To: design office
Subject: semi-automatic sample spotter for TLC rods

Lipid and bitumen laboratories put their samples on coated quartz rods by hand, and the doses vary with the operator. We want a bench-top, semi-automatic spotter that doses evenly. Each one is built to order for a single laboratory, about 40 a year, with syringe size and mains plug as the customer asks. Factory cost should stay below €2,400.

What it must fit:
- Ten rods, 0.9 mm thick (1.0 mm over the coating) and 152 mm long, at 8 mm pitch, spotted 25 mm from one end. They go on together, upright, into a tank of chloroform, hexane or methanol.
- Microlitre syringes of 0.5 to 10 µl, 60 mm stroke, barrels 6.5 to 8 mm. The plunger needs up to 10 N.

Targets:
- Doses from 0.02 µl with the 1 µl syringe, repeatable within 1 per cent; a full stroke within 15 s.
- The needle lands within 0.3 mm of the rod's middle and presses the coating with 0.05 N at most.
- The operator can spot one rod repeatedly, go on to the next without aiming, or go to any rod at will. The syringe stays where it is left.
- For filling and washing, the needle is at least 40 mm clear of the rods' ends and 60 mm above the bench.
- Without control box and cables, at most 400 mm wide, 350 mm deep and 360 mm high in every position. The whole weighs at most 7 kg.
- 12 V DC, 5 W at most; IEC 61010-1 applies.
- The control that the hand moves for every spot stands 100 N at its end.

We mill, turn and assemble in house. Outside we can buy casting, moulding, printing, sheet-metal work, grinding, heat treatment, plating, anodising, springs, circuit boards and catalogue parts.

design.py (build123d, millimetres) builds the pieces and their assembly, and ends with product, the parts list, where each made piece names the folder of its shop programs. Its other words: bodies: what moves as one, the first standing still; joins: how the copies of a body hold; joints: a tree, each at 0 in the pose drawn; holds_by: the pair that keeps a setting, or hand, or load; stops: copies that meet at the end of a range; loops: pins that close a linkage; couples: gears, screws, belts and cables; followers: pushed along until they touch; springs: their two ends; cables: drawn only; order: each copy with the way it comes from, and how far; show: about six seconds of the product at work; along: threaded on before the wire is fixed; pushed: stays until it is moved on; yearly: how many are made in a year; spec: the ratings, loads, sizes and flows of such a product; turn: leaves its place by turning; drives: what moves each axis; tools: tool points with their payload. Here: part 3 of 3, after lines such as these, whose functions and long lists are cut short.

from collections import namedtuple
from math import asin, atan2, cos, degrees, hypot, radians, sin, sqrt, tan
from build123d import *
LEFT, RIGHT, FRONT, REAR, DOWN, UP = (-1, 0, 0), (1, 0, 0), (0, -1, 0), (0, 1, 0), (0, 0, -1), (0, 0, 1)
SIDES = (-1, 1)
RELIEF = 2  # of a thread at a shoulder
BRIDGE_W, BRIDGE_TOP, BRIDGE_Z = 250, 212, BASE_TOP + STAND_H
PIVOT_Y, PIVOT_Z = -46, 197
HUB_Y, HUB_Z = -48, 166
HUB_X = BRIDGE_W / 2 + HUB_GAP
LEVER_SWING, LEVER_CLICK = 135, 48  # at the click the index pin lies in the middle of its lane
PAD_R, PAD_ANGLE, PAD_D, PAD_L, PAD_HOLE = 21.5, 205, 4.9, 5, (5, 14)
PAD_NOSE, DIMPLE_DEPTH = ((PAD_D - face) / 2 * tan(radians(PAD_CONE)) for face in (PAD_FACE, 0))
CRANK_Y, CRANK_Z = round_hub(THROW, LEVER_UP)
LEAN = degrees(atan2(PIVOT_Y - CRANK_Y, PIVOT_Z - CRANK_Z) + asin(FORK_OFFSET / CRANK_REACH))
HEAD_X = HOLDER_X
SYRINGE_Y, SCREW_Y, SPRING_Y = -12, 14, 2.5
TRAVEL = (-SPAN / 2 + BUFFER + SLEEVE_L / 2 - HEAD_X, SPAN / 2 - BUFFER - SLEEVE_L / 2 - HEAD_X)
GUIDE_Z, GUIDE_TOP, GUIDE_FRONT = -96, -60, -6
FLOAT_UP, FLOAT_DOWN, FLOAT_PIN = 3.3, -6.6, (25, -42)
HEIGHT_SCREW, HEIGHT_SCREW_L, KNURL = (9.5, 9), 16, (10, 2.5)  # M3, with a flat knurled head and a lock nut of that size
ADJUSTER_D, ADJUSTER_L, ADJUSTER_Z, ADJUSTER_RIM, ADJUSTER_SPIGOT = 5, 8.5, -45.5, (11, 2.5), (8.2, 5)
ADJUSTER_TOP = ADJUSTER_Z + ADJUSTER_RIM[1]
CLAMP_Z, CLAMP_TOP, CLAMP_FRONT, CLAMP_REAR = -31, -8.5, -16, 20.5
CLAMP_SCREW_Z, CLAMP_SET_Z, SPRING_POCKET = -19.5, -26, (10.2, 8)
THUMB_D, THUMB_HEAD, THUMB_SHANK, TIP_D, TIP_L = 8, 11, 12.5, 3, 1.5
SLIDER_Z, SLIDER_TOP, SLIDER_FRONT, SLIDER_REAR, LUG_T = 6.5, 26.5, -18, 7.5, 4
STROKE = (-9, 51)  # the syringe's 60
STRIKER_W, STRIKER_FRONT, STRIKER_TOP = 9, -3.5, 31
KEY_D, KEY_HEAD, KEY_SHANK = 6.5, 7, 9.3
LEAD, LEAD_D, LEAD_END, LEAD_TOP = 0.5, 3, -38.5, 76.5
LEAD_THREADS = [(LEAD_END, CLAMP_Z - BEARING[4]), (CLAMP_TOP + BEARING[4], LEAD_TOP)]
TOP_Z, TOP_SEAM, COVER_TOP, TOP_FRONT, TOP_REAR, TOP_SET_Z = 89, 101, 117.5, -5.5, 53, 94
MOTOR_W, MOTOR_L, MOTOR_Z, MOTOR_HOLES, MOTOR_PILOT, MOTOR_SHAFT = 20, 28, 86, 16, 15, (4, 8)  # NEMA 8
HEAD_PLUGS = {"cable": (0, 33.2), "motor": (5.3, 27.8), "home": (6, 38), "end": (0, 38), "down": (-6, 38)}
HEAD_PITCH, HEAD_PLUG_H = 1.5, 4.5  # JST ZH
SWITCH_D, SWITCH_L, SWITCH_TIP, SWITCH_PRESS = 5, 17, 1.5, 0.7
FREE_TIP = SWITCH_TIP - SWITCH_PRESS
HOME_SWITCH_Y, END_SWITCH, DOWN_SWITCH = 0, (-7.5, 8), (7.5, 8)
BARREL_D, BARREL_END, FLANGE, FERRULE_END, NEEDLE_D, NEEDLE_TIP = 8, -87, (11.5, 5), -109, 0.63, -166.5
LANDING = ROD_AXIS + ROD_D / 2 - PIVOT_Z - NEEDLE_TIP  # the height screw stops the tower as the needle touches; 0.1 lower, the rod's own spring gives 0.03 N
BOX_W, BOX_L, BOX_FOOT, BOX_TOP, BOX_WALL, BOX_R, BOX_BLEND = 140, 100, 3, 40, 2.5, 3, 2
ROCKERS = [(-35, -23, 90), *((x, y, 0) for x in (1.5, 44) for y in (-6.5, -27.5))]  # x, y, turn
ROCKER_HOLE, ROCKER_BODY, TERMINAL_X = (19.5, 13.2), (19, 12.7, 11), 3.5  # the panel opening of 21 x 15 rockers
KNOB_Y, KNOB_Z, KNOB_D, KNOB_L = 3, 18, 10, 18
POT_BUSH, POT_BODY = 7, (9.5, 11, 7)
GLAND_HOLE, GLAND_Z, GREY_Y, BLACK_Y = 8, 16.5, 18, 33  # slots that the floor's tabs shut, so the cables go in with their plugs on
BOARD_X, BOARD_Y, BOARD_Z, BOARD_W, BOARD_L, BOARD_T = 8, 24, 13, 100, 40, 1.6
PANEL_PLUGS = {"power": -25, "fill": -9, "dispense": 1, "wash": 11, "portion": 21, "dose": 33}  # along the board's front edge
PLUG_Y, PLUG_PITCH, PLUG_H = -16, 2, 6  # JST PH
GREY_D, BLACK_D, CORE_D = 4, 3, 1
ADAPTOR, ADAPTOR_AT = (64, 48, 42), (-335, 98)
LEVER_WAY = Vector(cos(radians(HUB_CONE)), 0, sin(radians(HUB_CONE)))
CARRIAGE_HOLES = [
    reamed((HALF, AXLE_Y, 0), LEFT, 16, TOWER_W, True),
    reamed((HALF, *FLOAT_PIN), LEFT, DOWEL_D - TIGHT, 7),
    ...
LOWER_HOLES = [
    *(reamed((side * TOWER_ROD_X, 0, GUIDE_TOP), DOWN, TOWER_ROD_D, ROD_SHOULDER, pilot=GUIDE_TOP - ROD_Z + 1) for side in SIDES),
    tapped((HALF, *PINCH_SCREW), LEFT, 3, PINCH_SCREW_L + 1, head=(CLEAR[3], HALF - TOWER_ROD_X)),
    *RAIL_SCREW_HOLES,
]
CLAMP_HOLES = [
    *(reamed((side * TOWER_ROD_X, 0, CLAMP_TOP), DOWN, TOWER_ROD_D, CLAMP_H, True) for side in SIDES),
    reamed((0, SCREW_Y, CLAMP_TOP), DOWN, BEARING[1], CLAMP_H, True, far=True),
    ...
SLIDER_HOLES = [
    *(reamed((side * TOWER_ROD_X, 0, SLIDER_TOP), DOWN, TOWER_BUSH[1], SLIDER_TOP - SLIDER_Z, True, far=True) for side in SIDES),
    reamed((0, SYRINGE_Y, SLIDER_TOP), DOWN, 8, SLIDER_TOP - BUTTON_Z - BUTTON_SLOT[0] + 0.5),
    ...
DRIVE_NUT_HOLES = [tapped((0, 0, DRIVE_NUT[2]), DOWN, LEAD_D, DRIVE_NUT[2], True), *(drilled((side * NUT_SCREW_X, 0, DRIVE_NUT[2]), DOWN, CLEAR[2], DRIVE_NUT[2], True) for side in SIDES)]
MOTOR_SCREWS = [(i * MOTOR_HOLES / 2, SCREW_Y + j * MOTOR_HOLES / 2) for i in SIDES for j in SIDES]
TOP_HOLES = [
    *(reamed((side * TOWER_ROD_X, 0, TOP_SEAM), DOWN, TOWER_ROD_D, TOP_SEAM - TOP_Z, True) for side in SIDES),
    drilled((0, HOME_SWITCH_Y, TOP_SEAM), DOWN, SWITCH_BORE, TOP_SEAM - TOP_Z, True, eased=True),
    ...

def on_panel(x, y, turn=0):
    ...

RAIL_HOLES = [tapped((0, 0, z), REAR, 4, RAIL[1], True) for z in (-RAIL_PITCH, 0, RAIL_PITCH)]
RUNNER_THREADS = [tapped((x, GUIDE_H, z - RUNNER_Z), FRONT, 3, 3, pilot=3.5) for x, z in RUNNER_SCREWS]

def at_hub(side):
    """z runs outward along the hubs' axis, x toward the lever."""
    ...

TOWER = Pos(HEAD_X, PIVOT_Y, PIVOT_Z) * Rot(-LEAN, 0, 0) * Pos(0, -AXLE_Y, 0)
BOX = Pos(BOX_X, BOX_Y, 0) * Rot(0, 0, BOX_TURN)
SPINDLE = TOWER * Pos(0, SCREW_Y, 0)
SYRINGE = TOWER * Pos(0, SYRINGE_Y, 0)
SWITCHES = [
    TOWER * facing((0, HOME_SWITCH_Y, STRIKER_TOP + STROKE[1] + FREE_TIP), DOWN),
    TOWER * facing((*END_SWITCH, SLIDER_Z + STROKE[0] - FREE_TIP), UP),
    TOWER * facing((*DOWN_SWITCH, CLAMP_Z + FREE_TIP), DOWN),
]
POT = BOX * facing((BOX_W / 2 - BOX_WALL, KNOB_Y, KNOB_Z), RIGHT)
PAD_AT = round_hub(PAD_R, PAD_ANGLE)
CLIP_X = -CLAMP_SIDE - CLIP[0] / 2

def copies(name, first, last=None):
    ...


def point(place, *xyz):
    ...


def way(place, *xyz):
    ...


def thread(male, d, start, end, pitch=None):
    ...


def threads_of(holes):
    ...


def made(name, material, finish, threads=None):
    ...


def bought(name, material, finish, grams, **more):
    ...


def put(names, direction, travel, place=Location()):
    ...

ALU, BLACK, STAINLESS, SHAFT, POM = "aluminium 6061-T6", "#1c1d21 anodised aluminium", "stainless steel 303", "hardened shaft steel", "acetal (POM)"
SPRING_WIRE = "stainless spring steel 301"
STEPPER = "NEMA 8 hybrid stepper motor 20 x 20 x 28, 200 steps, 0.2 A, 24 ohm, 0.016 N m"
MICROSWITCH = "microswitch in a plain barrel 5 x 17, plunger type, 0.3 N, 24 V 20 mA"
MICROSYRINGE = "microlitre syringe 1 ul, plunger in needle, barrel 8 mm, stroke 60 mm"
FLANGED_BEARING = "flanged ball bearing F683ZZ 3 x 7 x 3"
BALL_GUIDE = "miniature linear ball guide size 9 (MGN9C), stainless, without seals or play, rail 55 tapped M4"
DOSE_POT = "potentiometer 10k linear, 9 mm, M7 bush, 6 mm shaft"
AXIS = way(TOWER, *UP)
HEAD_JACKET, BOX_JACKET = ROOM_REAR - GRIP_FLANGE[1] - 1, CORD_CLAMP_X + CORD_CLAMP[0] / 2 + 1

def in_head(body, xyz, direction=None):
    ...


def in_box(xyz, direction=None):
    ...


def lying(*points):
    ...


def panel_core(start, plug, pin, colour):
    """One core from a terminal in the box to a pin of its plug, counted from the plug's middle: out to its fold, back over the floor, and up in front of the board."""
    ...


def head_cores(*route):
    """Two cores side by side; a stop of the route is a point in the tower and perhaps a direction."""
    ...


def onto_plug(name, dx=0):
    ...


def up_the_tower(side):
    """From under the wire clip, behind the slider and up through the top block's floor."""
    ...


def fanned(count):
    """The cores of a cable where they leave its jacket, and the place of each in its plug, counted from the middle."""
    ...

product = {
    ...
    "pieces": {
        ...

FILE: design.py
        **made("Friction spring", "stainless steel 304", "stainless steel"),
        **made("Carriage", ALU, BLACK, threads_of(CARRIAGE_HOLES)),
        **made("Sleeve", ALU, BLACK),
        **made("Fork bush", "phosphor bronze", "bronze"),
        **made("Spring adjuster", "brass C360", "brass", [thread(True, ADJUSTER_D, (0, 0, -RELIEF), (0, 0, -ADJUSTER_L))]),
        **made("Relief spring", "stainless steel 304", "stainless steel"),
        **made("Stop strip", "stainless steel 304", "stainless steel"),
        **made("Tower rod", SHAFT, "chrome"),
        **made("Lower block", ALU, BLACK, threads_of(LOWER_HOLES)),
        **made("Clamp block", ALU, BLACK, threads_of(CLAMP_HOLES)),
        **made("Lead screw", "stainless steel 304", "blackened steel", [thread(True, LEAD_D, (0, 0, start), (0, 0, end)) for start, end in LEAD_THREADS]),
        **made("Bearing spacer", STAINLESS, "stainless steel"),
        **made("Slider", ALU, BLACK, threads_of(SLIDER_HOLES)),
        **made("Drive nut", POM, "black plastic", threads_of(DRIVE_NUT_HOLES)),
        **made("Plunger catch", ALU, BLACK),
        **made("Key screw", "free-cutting steel 11SMnPb30", "blackened steel", [thread(True, 3, (0, 0, -RELIEF), (0, 0, -KEY_SHANK))]),
        **made("Upper cross pin", SPRING_WIRE, "stainless steel"),
        **made("Lower cross pin", SPRING_WIRE, "stainless steel"),
        **made("Top block", ALU, BLACK, threads_of(TOP_HOLES)),
        **made("Motor cover", ALU, BLACK),
        **made("Head board", "FR4", "green"),
        **made("Cord clamp", "PA12", "white plastic"),
        **made("Box shell", "PA12", "#aaa79c paint"),
        **made("Box floor", "PA12", "#aaa79c paint"),
        **made("Control board", "FR4", "green"),
        "Foot": {"bought": "FOOT 14x5"},
        "Box foot": {"bought": "FOOT 10x3"},
        "Stud, thread lock": {"bought": "ISO4026 M4x20", "finish": "blackened steel"},
        "Fence pin": {"bought": "ISO2338 4x20"},
        "Cheek dowel": {"bought": "ISO2338 4x20"},
        "Float pin": {"bought": "ISO2338 4x10"},
        "Runner screw": {"bought": "ISO4762 M3x10", "finish": "blackened steel"},
        "Rail screw": {"bought": "ISO4762 M4x16", "finish": "blackened steel"},
        "Board screw": {"bought": "ISO4762 M2x6"},
        "Index set screw, thread lock": {"bought": "ISO4026 M3x10", "finish": "blackened steel"},
        "Pinch screw": {"bought": "ISO7380 M3x10", "finish": "blackened steel"},
        "Rail stop screw, thread lock": {"bought": "ISO4026 M4x8", "finish": "blackened steel"},
        "Switch set screw, thread lock": {"bought": "ISO4026 M3x3", "finish": "blackened steel"},
        "Collar nut, thread lock": {"bought": "ISO4035 M3"},
        "Cord clamp screw": {"bought": "TAPPING 2.9x13"},
        "Frame screw": {"bought": "ISO4762 M5x16", "finish": "blackened steel"},
        "Button screw": {"bought": "ISO7380 M3x6", "finish": "stainless steel"},
        "Black button screw": {"bought": "ISO7380 M3x6", "finish": "blackened steel"},
        "Rod set screw": {"bought": "ISO4026 M5x10", "finish": "blackened steel"},
        "Hub set screw, thread lock": {"bought": "ISO4026 M5x12", "finish": "stainless steel"},
        "Clamp set screw": {"bought": "ISO4026 M3x12", "finish": "stainless steel"},
        "Top set screw": {"bought": "ISO4026 M3x3", "finish": "blackened steel"},
        "Nut screw, thread lock": {"bought": "ISO4762 M2x10"},
        "Motor screw, thread lock": {"bought": "ISO4762 M2x5", "finish": "blackened steel"},
        "Cover screw": {"bought": "ISO4762 M2.5x20", "finish": "blackened steel"},
        "Lock nut": {"bought": "ISO10511 M3"},
        "Box screw": {"bought": "TAPPING 2.9x9.5"},
        "Buffer ring": {"bought": "ORING 9.5x2.5"},
        "Stop pin": bought("hardened dowel pin ISO 8734 3 m6 x 8", "bearing steel 100Cr6", "steel", 0.4),
        "Guide runner": bought(BALL_GUIDE, "stainless steel", "steel", 16, threads=threads_of(RUNNER_THREADS)),
        "Guide rail": bought(BALL_GUIDE, "stainless steel", "steel", 21, threads=threads_of(RAIL_HOLES)),
        "Height screw": bought("flat knurled thumb screw M3 x 16, head 10 x 2.5", "stainless steel", "stainless steel", 2.4, threads=[thread(True, 3, (0, 0, 0), (0, 0, -HEIGHT_SCREW_L))]),
        "Height lock nut": bought("flat knurled lock nut M3, 10 x 2.5", "stainless steel", "stainless steel", 1.4, threads=[thread(False, 3, (0, 0, 0), (0, 0, KNURL[1]))]),
        "Chromarod": bought("Chromarod, quartz 0.9 x 152 with sintered silica gel", "glass", "#f0eef2 paint", 0.3, prop=True),
        "Circlip": bought("circlip DIN 471 13 x 1", "spring steel", "blackened steel", 0.6, flexible=True),
        "Thumb screw": bought("knurled thumb screw M4 x 12.5 with nylon tip", "stainless steel", "stainless steel", 5, threads=[thread(True, 4, (0, 0, 0), (0, 0, TIP_L - THUMB_SHANK))]),
        "Hub bush": bought("polymer plain bush 32 x 36 x 20, cut to 16", POM, "black plastic", 5),
        "Sleeve bush": bought("PTFE-lined wrapped bush ISO 3547 10 x 12 x 12", "steel", "steel", 3),
        "Tower bush": bought("polymer plain bush 5 x 6 x 7", POM, "black plastic", 0.1),
        "Bearing outer ring": bought(FLANGED_BEARING, "steel", "steel", 0.4),
        "Bearing inner ring": bought(FLANGED_BEARING, "steel", "steel", 0.15),
        "Spacer ring": bought("bearing spacer 3 x 4.3 x 1", "steel", "steel", 0.06),
        "Coupling": bought("flexible clamp coupling 12 x 14, bores 3 and 4", "aluminium", BLACK, 4),
        "Stepper motor": bought(STEPPER, "steel", "blackened steel", 57, threads=[thread(False, 2, (x, y - SCREW_Y, 0), (x, y - SCREW_Y, 3)) for x, y in MOTOR_SCREWS]),
        "Stepper rotor": bought(STEPPER, "steel", "steel", 3),
        "Wire clip": bought("self-adhesive wire clip 10 x 10 for a bundle of 3", "PA6", "black plastic", 0.4),
        "Barrel liner": bought("self-adhesive polyester film tape 19 x 0.25, cut to 7", "PET", "black plastic", 0.05),
        "Limit switch": bought(MICROSWITCH, "stainless steel", "blackened steel", 2),
        "Switch plunger": bought(MICROSWITCH, "stainless steel", "steel", 0.2),
        "Syringe barrel": bought(MICROSYRINGE, "glass", "clear", 10),
        "Syringe needle": bought(MICROSYRINGE, "stainless steel", "stainless steel", 4),
        "Syringe plunger": bought(MICROSYRINGE, "stainless steel", "stainless steel", 2),
        "Lead grommet": bought("slit silicone sleeve 4 x 6 x 5", "silicone", "black rubber", 0.1),
        "Head grommet": bought("flanged strain relief sleeve for split housings, hole 6, wall 7, cable 4", "TPE", "black rubber", 0.5),
        "Cable grommet": bought("snap-in strain relief grommet, hole 8, cable 4", "TPE", "black rubber", 0.4),
        "Supply grommet": bought("snap-in strain relief grommet, hole 8, cable 3", "TPE", "black rubber", 0.4),
        "Power switch": bought("snap-in rocker switch 21 x 15, on-off, 24 V 3 A", "PA6", "black plastic", 4),
        "Key switch": bought("snap-in rocker switch 21 x 15, momentary, 24 V 3 A", "PA6", "black plastic", 4),
        "Potentiometer": bought(DOSE_POT, "zinc", "steel", 4, threads=[thread(True, POT_BUSH, (0, 0, 0), (0, 0, 5), 0.75)]),
        "Potentiometer shaft": bought(DOSE_POT, "aluminium", "aluminium", 2),
        "Potentiometer nut": bought("panel nut M7 x 0.75", "steel", "blackened steel", 0.6, threads=[thread(False, POT_BUSH, (0, 0, 0), (0, 0, 2), 0.75)]),
        "Dose knob": bought("push-on knob 10 x 18 for a 6 mm D shaft", "ABS", "#8f8c8a plastic", 2),
        "Mains adaptor": bought("plug-in mains adaptor 230 V to regulated 12 V DC, 5 VA, double insulated, with thermal fuse", "ABS V0", "black plastic", 220),
    },
    "bodies": {
        "frame": ["Base plate-1"],
        "crank": ["Crank rod-1", *copies("Hub", 2), *copies("Lever", 2), *copies("Hub set screw, thread lock", 2), *copies("Stop pin", 2)],
        "click pad": ["Friction pad-2"],
        "carriage": ["Carriage-1", "Sleeve-1", *copies("Sleeve bush", 2), "Index pin-1", "Index set screw, thread lock-1", "Float pin-1", "Guide runner-1", *copies("Runner screw", 4),
                     "Height screw-1", "Height lock nut-1", "Spring adjuster-1", "Relief spring-1"],
        "fork bush": ["Fork bush-1", "Circlip-1"],
        "tower": ["Clamp block-1", *copies("Tower rod", 2), *copies("Clamp set screw", 2), "Stop strip-1", *copies("Button screw", 3, 4), "Thumb screw-1", *copies("Bearing outer ring", 2),
                  "Lower block-1", "Pinch screw-1", "Guide rail-1", "Rail stop screw, thread lock-1", *copies("Rail screw", 2), "Barrel liner-1", *copies("Switch set screw, thread lock", 3),
                  "Top block-1", *copies("Top set screw", 2), "Stepper motor-1", *copies("Motor screw, thread lock", 4), "Head board-1", *copies("Board screw", 2), "Motor cover-1", *copies("Cover screw", 2),
                  *copies("Limit switch", 3), "Syringe barrel-1", "Syringe needle-1", "Head grommet-1", "Lead grommet-1", "Wire clip-1"],
        "spindle": ["Lead screw-1", *copies("Bearing inner ring", 2), "Bearing spacer-1", *copies("Spacer ring", 2), "Collar nut, thread lock-1", "Lock nut-1", "Coupling-1", "Stepper rotor-1"],
        "slider": ["Slider-1", *copies("Tower bush", 4), "Drive nut-1", *copies("Nut screw, thread lock", 2), "Plunger catch-1", "Key screw-1", "Thumb screw-2",
                   "Upper cross pin-1", "Lower cross pin-1", "Syringe plunger-1"],
        "home button": ["Switch plunger-1"],
        "end button": ["Switch plunger-2"],
        "down button": ["Switch plunger-3"],
        "knob": ["Potentiometer shaft-1", "Dose knob-1"],
    },
    "joins": [
        *([f, "Base plate-1", "glue"] for f in copies("Foot", 4)),
        *([f, "Box floor-1", "glue"] for f in copies("Box foot", 4)),
        *([p, "Base plate-1", "press"] for p in copies("Fence pin", 2)),
        *([p, "Back wall-1", "press"] for p in copies("Cheek dowel", 4)),
        ["Comb frame-1", "Holder frame-1", "weld"],  # resistance spot welds
        *([p, "Comb frame-1", "weld"] for p in ("Cover strip-1", "Rear comb-1")),
        ["Cover strip-2", "Rear comb-1", "weld"],
        *([p, "Locating plate-1", "press"] for p in copies("Locating pin", 2)),
        ["Holder frame-1", "Locating plate-1", "rests"],
        *([r, "Holder frame-1", "rests"] for r in copies("Chromarod", 8)),
        ["Hub bush-1", "Left cheek-1", "press"],
        ["Hub bush-2", "Right cheek-1", "press"],
        *([r, "Guide rod-1", "press"] for r in copies("Buffer ring", 2)),
        *([p, h, "press"] for p, h in zip(copies("Stop pin", 2), copies("Hub", 2))),
        *([p, "Carriage-1", "press"] for p in ("Sleeve-1", "Float pin-1")),
        *([b, "Sleeve-1", "press"] for b in copies("Sleeve bush", 2)),
        ["Circlip-1", "Fork bush-1", "snap"],
        *([b, "Slider-1", "press"] for b in copies("Tower bush", 4)),
        ["Upper cross pin-1", "Plunger catch-1", "glue"],
        ["Lower cross pin-1", "Slider-1", "glue"],
        ["Coupling-1", "Stepper rotor-1", "clamp"],
        ["Coupling-1", "Lead screw-1", "clamp"],
        ["Lower block-1", "Tower rod-2", "clamp"],
        *([p, "Clamp block-1", "glue"] for p in ("Wire clip-1", "Barrel liner-1")),
        ["Lead grommet-1", "Top block-1", "press"],
        *([p, "Box shell-1", "snap"] for p in ("Power switch-1", *copies("Key switch", 4))),
        ["Dose knob-1", "Potentiometer shaft-1", "press"],  # pushed onto the flat and held by its own spring
    ],

    "joints": [
        {"name": "lever", "type": "hinge", "on": "frame", "moves": "crank", "at": [0, HUB_Y, HUB_Z], "axis": LEFT, "range": [0, LEVER_SWING], "holds_by": ["Friction pad-1", "Hub-1"]},
        {"name": "click", "type": "slide", "on": "frame", "moves": "click pad", "at": [HUB_X, *PAD_AT], "axis": RIGHT, "range": [0, PAD_NOSE]},
        # A full stroke of the lever steps the head to the next rod. Lifted only to the click, it comes down on the same rod again, or is slid along by hand.
        {"name": "head", "type": "turn-slide", "on": "frame", "moves": "carriage", "at": [HEAD_X, PIVOT_Y, PIVOT_Z], "axis": RIGHT, "range": {"slide": TRAVEL, "turn": [0, LEAN]}},
        {"name": "fork bush", "type": "slide", "on": "crank", "moves": "fork bush", "at": [HEAD_X, CRANK_Y, CRANK_Z], "axis": RIGHT, "range": TRAVEL},
        {"name": "float", "type": "slide", "on": "carriage", "moves": "tower", "at": point(TOWER, 0, 0, GUIDE_TOP), "axis": AXIS, "range": [LANDING, FLOAT_UP]},
        {"name": "plunger", "type": "slide", "on": "tower", "moves": "slider", "at": point(TOWER, 0, 0, SLIDER_Z), "axis": AXIS, "range": STROKE},
        {"name": "spindle", "type": "hinge", "on": "tower", "moves": "spindle", "at": point(SPINDLE, 0, 0, CLAMP_TOP), "axis": AXIS},
        *({"name": f"{name} switch", "type": "slide", "on": "tower", "moves": f"{name} button", "at": point(at, 0, 0, 0), "axis": way(at, *UP), "range": [-SWITCH_TIP, 0]}
          for name, at in zip(("home", "end", "down"), SWITCHES)),
        {"name": "dose knob", "type": "hinge", "on": "frame", "moves": "knob", "at": point(POT, 0, 0, 0), "axis": way(POT, *UP), "range": [-150, 150], "holds_by": ["Potentiometer-1", "Potentiometer shaft-1"]},
    ],
    # The plunger has no stops of its own: the home and end switches end its stroke.
    "stops": [
        *({"joint": "lever", "at": at, "between": ["Stop pin-1", "Left cheek-1"]} for at in (0, LEVER_SWING)),
        {"joint": "float", "at": LANDING, "between": ["Clamp block-1", "Height screw-1"]},
        {"joint": "float", "at": FLOAT_UP, "between": ["Stop strip-1", "Float pin-1"]},
        *({"joint": "head.slide", "at": at, "between": ["Sleeve-1", ring]} for at, ring in zip(TRAVEL, copies("Buffer ring", 2))),
    ],
    "loops": [{"type": "slot", "between": ["carriage", "fork bush"], "at": [HEAD_X, CRANK_Y, CRANK_Z], "axis": RIGHT, "along": AXIS}],
    # The screw locks itself. Its nut has play, so each dose is measured on the way down, after the play is taken up.
    "couples": [{"follows": "spindle", "drive": "plunger", "ratio": -360 / LEAD, "between": ["Lead screw-1", "Drive nut-1"]}],
    "followers": [
        {"joint": "head.slide", "between": ["Index pin-1", "Index plate-1"], "pushed": True},
        {"joint": "fork bush", "between": ["Fork bush-1", "Carriage-1"], "pushed": True},
        {"joint": "float", "between": ["Stop strip-1", "Fork bush-1"], "toward": -1},
        {"joint": "click", "between": ["Friction pad-2", "Hub-2"], "toward": 1},
        {"joint": "home switch", "between": ["Switch plunger-1", "Slider-1"], "toward": 1},
        {"joint": "end switch", "between": ["Switch plunger-2", "Slider-1"], "toward": 1},
        {"joint": "down switch", "between": ["Switch plunger-3", "Height screw-1"], "toward": 1},
    ],
    "springs": [
        {"copy": "Relief spring-1", "from": in_head("carriage", (0, SPRING_Y, ADJUSTER_TOP)), "to": in_head("tower", (0, SPRING_Y, CLAMP_Z + SPRING_POCKET[1]))},
        {"copy": "Friction spring-2", "from": ["frame", [BRIDGE_W / 2 - PAD_HOLE[1], *PAD_AT]], "to": ["click pad", [HUB_X - PAD_L, *PAD_AT]]},
    ],
    "drives": [{"joint": "plunger", "by": ["Stepper motor-1", "Stepper rotor-1"], "rated": 10, "peak": 25, "speed": 5}],
    "tools": [{"on": "Syringe needle-1", "at": point(SYRINGE, 0, 0, NEEDLE_TIP), "payload_kg": 0.015}],
    # Rails: 12 V, 0.4 A from the adaptor by the black lead, through the power switch, which cuts the drive; 5 V, 20 mA from the board's regulator.
    # No two sockets of one kind differ in their pins: inlet PH 4, power switch XH 2, keys PH 2, potentiometer PH 3, head PH 8.
    # Stepper motor: A4988 chopper driver on the board, 0.2 A a phase, four cores of the grey cable to the head board (JST ZH, 1 A), and a plugged lead from there.
    # Home, end and needle-down switches: controller inputs, a plugged lead each to the head board, then three cores and a return in the grey cable.
    # Four keys and the dose potentiometer: controller inputs, a plugged lead each. No brake, encoder, fan or stop button.
    "cables": [
        {"d": GREY_D, "finish": "#5b6f7c rubber", "through": [
            in_head("tower", (0, HEAD_JACKET, TOP_SEAM), REAR), in_head("tower", (0, TOP_REAR + 6, TOP_SEAM), REAR), in_head("tower", (10, 86, 84)),
            *lying((7, 62, 195), (22, 85, 135), (62, 102, 102), (96, 115, 86), (121, 130, 66), (140, 142, 40), (134, 148, 13), (104, 142, 12), (76, 134, 22), (56, 126, 36), (47, 120, 56), (54, 114, 78),
                   (76, 108, 76), (102, 108, 56), (120, 112, 38), (137, 106, 28), (150, 88, 21), (158, 62, 16)),
            in_box((-BOX_W / 2 - 4, GREY_Y, GLAND_Z), RIGHT), in_box((BOX_JACKET, GREY_Y, GLAND_Z), RIGHT)]},
        {"d": BLACK_D, "finish": "black rubber", "through": [
            ["frame", [ADAPTOR_AT[0] + ADAPTOR[0] / 2, ADAPTOR_AT[1], 8], RIGHT],
            *lying((-277, 110, 2), (-264, 134, 4), (-254, 156, 8), (-231, 146, 4), (-207, 127, 2), (-178, 128, 2), (-156, 118, 2), (-150, 98, 2), (-162, 88, 2), (-168, 104, 4), (-152, 122, 9), (-146, 146, 22),
                   (-140, 172, 24), (-146, 182, 8), (-160, 166, 2), (-178, 153, 2), (-188, 166, 3), (-168, 176, 7), (-148, 186, 14), (-128, 188, 6), (-132, 170, 4), (-144, 152, 3), (-133, 142, 2), (-123, 162, 2),
                   (-116, 189, 7), (-97, 192, 26), (-85, 196, 48), (-66, 196, 51), (-43, 196, 27), (-21, 196, 13), (-3, 200, 32), (15, 200, 51), (33, 200, 40), (50, 200, 28), (68, 196, 37), (96, 190, 28),
                   (116, 185, 24), (134, 182, 7), (146, 198, 4), (136, 210, 14), (125, 198, 28), (127, 180, 13), (126, 160, 3), (125, 116, 2), (130, 84, 2), (145, 75, 3)),
            in_box((-BOX_W / 2 - 4, BLACK_Y, GLAND_Z), RIGHT), in_box((BOARD_X - BOARD_W / 2 + 1, BLACK_Y, GLAND_Z), RIGHT)]},
        *({"d": CORE_D, "finish": "grey plastic", "through": [in_head("tower", (dx, HEAD_JACKET, TOP_SEAM + dz), FRONT), in_head("tower", *onto_plug("cable", pin * HEAD_PITCH))]} for pin, dx, dz in fanned(8)),
        *({"d": CORE_D, "finish": "grey plastic", "through": [in_box((BOX_JACKET, GREY_Y + dy, GLAND_Z + dz), RIGHT), in_box((BOARD_X - BOARD_W / 2 + 1, GREY_Y + pin * PLUG_PITCH, GLAND_Z), RIGHT)]}
          for pin, dy, dz in fanned(8)),
        *(core for dx in (-HEAD_PITCH, HEAD_PITCH) for x, y in [HEAD_PLUGS["motor"]]
          for core in head_cores(((x + dx, SCREW_Y + MOTOR_W / 2, 106), REAR), ((x + dx, y, 102), DOWN), onto_plug("motor", dx))),
        *head_cores(((0, HOME_SWITCH_Y, STRIKER_TOP + STROKE[1] + FREE_TIP + SWITCH_L), UP), ((0, HOME_SWITCH_Y - 0.4, 110), UP), ((0, 4, 115), REAR), ((3, 26, 115), REAR),
                    ((*HEAD_PLUGS["home"], 105), DOWN), onto_plug("home")),
        *head_cores(((*END_SWITCH, SLIDER_Z + STROKE[0] - FREE_TIP - SWITCH_L), DOWN), ((*END_SWITCH, CLAMP_Z - 1), DOWN), ((-11.5, 11, CLAMP_Z - 5),),
                    *up_the_tower(-1), ((-4, 32, 107),), ((*HEAD_PLUGS["end"], 103), DOWN), onto_plug("end")),
        *head_cores(((*DOWN_SWITCH, CLAMP_Z + FREE_TIP + SWITCH_L), UP), ((*DOWN_SWITCH, CLAMP_TOP - 1), UP), ((1, 5, CLAMP_TOP + 3),), ((-9.5, 4, CLAMP_TOP + 3), LEFT), ((CLIP_X, 4, CLAMP_TOP - 3), DOWN),
                    ((CLIP_X, 4, CLAMP_Z + 5), DOWN), ((CLIP_X, 9, CLAMP_Z), REAR), *up_the_tower(1), ((-7, 33, 104),), ((*HEAD_PLUGS["down"], 99), DOWN), onto_plug("down")),
        *(panel_core(on_panel(*at) * Pos(side * TERMINAL_X, 0, -ROCKER_BODY[2] - 4), plug, side / 2, colour) for plug, at in zip(PANEL_PLUGS, ROCKERS) for side, colour in zip(SIDES, ("red", "black"))),
        *(panel_core(Pos(BOX_W / 2 - BOX_WALL - POT_BODY[2], KNOB_Y - 2.5 * pin, KNOB_Z), "dose", pin, colour) for pin, colour in zip((-1, 0, 1), ("red", "yellow", "black"))),
    ],
    "order": [
        {"put": ["Base plate-1"]},
        put(copies("Stud, thread lock", 4) + copies("Fence pin", 2), UP, 20),
        {"group": "wall", "steps": [
            {"put": ["Back wall-1"]},
            put(copies("Cheek dowel", 2), LEFT, 20),
            put(copies("Cheek dowel", 3, 4), RIGHT, 20),
            put("Index plate-1", FRONT, 10),
            put(copies("Button screw", 2) + copies("Black button screw", 4), FRONT, 15)]},
        {"group": "stand", "steps": [
            {"put": ["Bridge floor-1"]},
            put(copies("Upright", 2), DOWN, 20),
            put(copies("Frame screw", 7, 10), UP, 30),
            put("@wall", UP, 20),
            put(copies("Frame screw", 11, 14), DOWN, 30)]},
        put("@stand", UP, 20),
        put(copies("Frame screw", 4), DOWN, 30),
        put("Cross bar-1", UP, 40),
        put(copies("Frame screw", 5, 6), DOWN, 30),
        put(copies("Foot", 4), DOWN, 10),
        {"group": "height screw", "steps": [{"put": ["Height screw-1"]}, put("Height lock nut-1", DOWN, 15, TOWER)]},
        {"group": "guide", "steps": [{"put": ["Guide runner-1", "Guide rail-1"]}, put("Rail stop screw, thread lock-1", FRONT, 15, TOWER)]},
        {"group": "carriage", "steps": [
            {"put": ["Carriage-1"]},
            put("Sleeve-1", RIGHT, 45),
            put("Sleeve bush-1", LEFT, 20),
            put(["Sleeve bush-2", "Float pin-1"], RIGHT, 20),
            put("Fork bush-1", RIGHT, 35),
            put("Circlip-1", LEFT, 8),
            put("Index pin-1", REAR, 20, TOWER),
            put("Index set screw, thread lock-1", RIGHT, 15),
            put("@guide", DOWN, 55, TOWER),
            put(copies("Runner screw", 4), REAR, 20, TOWER),
            put("Lower block-1", FRONT, 30, TOWER),
            put(copies("Rail screw", 2), FRONT, 25, TOWER),
            put("Spring adjuster-1", UP, 15, TOWER),
            put("@height screw", UP, 15, TOWER),
            put("Guide rod-1", RIGHT, 160),
            put("Buffer ring-1", LEFT, 25),
            put("Buffer ring-2", RIGHT, 25)]},
        put("@carriage", FRONT, 70, TOWER),
        {"group": "left cheek", "steps": [{"put": ["Left cheek-1"]}, put("Hub bush-1", LEFT, 25)]},
        put("@left cheek", LEFT, 30),
        put(copies("Frame screw", 15, 16), LEFT, 35),
        {"group": "right cheek", "steps": [{"put": ["Right cheek-1"]}, put("Hub bush-2", RIGHT, 25)]},
        put("@right cheek", RIGHT, 30),
        put(copies("Frame screw", 17, 18), RIGHT, 35),
        put(copies("Rod set screw", 2), UP, 15),
        put("Friction spring-1", LEFT, 20),
        put("Friction pad-1", LEFT, 10),
        put("Friction spring-2", RIGHT, 20),
        put("Friction pad-2", RIGHT, 10),
        {"group": "left hub", "steps": [
            {"put": ["Hub-1"]},
            put("Stop pin-1", RIGHT, 25),
            put("Lever-1", LEVER_WAY, 15, at_hub(-1)),
            put("Crank rod-1", RIGHT, 40),
            put("Hub set screw, thread lock-1", RIGHT, 20, at_hub(-1))]},
        put("@left hub", LEFT, 280),
        {"group": "right hub", "steps": [{"put": ["Hub-2"]}, put("Stop pin-2", LEFT, 25), put("Lever-2", LEVER_WAY, 15, at_hub(1))]},
        put("@right hub", RIGHT, 40),
        put("Hub set screw, thread lock-2", RIGHT, 20, at_hub(1)),
        {"group": "slider", "steps": [
            {"put": ["Slider-1"]},
            put(copies("Tower bush", 2), DOWN, 15, TOWER),
            put(copies("Tower bush", 3, 4), UP, 15, TOWER),
            put("Lower cross pin-1", RIGHT, 60),
            put("Drive nut-1", UP, 30, TOWER),
            put(copies("Nut screw, thread lock", 2), UP, 25, TOWER)]},
        {"group": "motor", "steps": [{"put": ["Stepper motor-1", "Stepper rotor-1"]}, put("Coupling-1", DOWN, 15, TOWER)]},
        {"group": "top", "steps": [
            {"put": ["Top block-1"]},
            put("@motor", UP, 40, TOWER),
            put(copies("Motor screw, thread lock", 4), DOWN, 20, TOWER),
            put(["Limit switch-1", "Switch plunger-1"], UP, 25, TOWER),
            put("Switch set screw, thread lock-1", FRONT, 10, TOWER)]},
        {"group": "screw", "steps": [{"put": ["Lead screw-1"]}, put("Collar nut, thread lock-1", UP, 90, TOWER), put("Spacer ring-1", DOWN, 40, TOWER)]},
        # All leads are on the tower, and all are plugged in before its cover goes on.
        {"group": "tower", "steps": [
            {"put": ["Clamp block-1"]},
            {"put": ["Barrel liner-1"], "path": [way(TOWER, 4, 0, 0), way(TOWER, 0, -15, 0)]},
            put(["Bearing outer ring-1", "Bearing inner ring-1"], UP, 10, TOWER),
            put("@screw", UP, 40, TOWER),
            put("Bearing spacer-1", DOWN, 35, TOWER),
            put(["Bearing outer ring-2", "Bearing inner ring-2"], DOWN, 15, TOWER),
            put("Spacer ring-2", DOWN, 12, TOWER),
            put("Lock nut-1", DOWN, 12, TOWER),
            put(["Limit switch-2", "Switch plunger-2"], DOWN, 35, TOWER),
            put("Switch set screw, thread lock-2", LEFT, 10),
            put(["Limit switch-3", "Switch plunger-3"], UP, 30, TOWER),
            put("Switch set screw, thread lock-3", RIGHT, 10),
            put(copies("Tower rod", 2), UP, 80, TOWER),
            put(copies("Clamp set screw", 2), FRONT, 20, TOWER),
            put("@slider", UP, 105, TOWER),  # it runs down as the lead screw is turned by hand
            put("@top", UP, 35, TOWER),
            put(copies("Top set screw", 2), FRONT, 10, TOWER),
            put("Wire clip-1", LEFT, 10),
            put("Lead grommet-1", DOWN, 10, TOWER),
            put("Head board-1", UP, 30, TOWER),
            put(copies("Board screw", 2), UP, 30, TOWER),
            put("Head grommet-1", UP, 15, TOWER),
            put("Motor cover-1", UP, 20, TOWER),
            put(copies("Cover screw", 2), UP, 30, TOWER)]},
        # The spring stands free on its spigot. The tower's rods enter the lower block first, the tower's weight squeezes the spring along its axis, and the block is pushed home.
        put("Relief spring-1", UP, 60, TOWER),
        put("@tower", UP, 105, TOWER),
        put("Pinch screw-1", RIGHT, 15),
        put("Stop strip-1", RIGHT, 20),
        put(copies("Button screw", 3, 4), RIGHT, 15),
        {"put": ["Syringe barrel-1", "Syringe needle-1", "Syringe plunger-1"], "path": [way(TOWER, 1.5, 0, 0), way(TOWER, 0, -25, 0)]},
        {"group": "catch", "steps": [{"put": ["Plunger catch-1"]}, put("Upper cross pin-1", RIGHT, 50)]},
        put("@catch", UP, 25, TOWER),
        put("Key screw-1", LEFT, 15),
        put(copies("Thumb screw", 2), RIGHT, 15),
        {"group": "plate", "steps": [{"put": ["Locating plate-1"]}, put(copies("Locating pin", 2), UP, 10)]},
        {"put": ["@plate"], "path": [[0, 0, 18], [0, -170, 0]]},
        put(copies("Knurled nut", 4), UP, 15),
        {"group": "holder", "steps": [
            {"put": ["Holder frame-1"]},
            put("Comb frame-1", UP, 10),
            put("Rear comb-1", UP, 10),
            put(copies("Cover strip", 2), UP, 10),
            {"put": copies("Chromarod", 8), "path": [[0, 3.5, 0], [0, 0, 2.2], [0, -8, 0], [0, 0, 10]]}]},
        {"put": ["@holder"], "path": [[0, 0, 10.5], [0, -180, 0]]},
        {"group": "box floor", "steps": [
            {"put": ["Box floor-1"]},
            put("Control board-1", UP, 10),
            put(copies("Box screw", 5, 8), UP, 15),
            put(["Cable grommet-1", "Supply grommet-1"], UP, 15),
            put("Cord clamp-1", UP, 10),
            put("Cord clamp screw-1", UP, 20),
            put(copies("Box foot", 4), DOWN, 10)]},
        # The panel's leads are plugged in while the floor lies beside the shell.
        {"group": "box", "steps": [
            {"put": ["Box shell-1"]},
            {"put": ["Potentiometer-1", "Potentiometer shaft-1"], "path": [[18 * v for v in way(BOX, *LEFT)], [0, 0, -25]]},
            put("Potentiometer nut-1", RIGHT, 25, BOX),
            put(["Power switch-1", *copies("Key switch", 4)], UP, 25, BOX * on_panel(0, 0)),
            put("Dose knob-1", RIGHT, 20, BOX),
            put("@box floor", DOWN, 30),
            put(copies("Box screw", 4), DOWN, 15)]},
        put("@box", UP, 50),
        put("Mains adaptor-1", UP, 50),
    ],
    "show": [
        {"move": {"plunger": 45}, "seconds": 1.2},
        *(step for dose in (30, 15, 0) for step in (
            {"move": {"lever": LEVER_SWING}, "seconds": 0.8},
            {"move": {"plunger": dose}, "seconds": 0.5},
            {"move": {"lever": 0}, "seconds": 0.6})),
    ],
    "spec": {"grams": 6000, "volts": 12, "watts": 5, "loads": [{"joint": "lever", "newtons": 100}]},
}
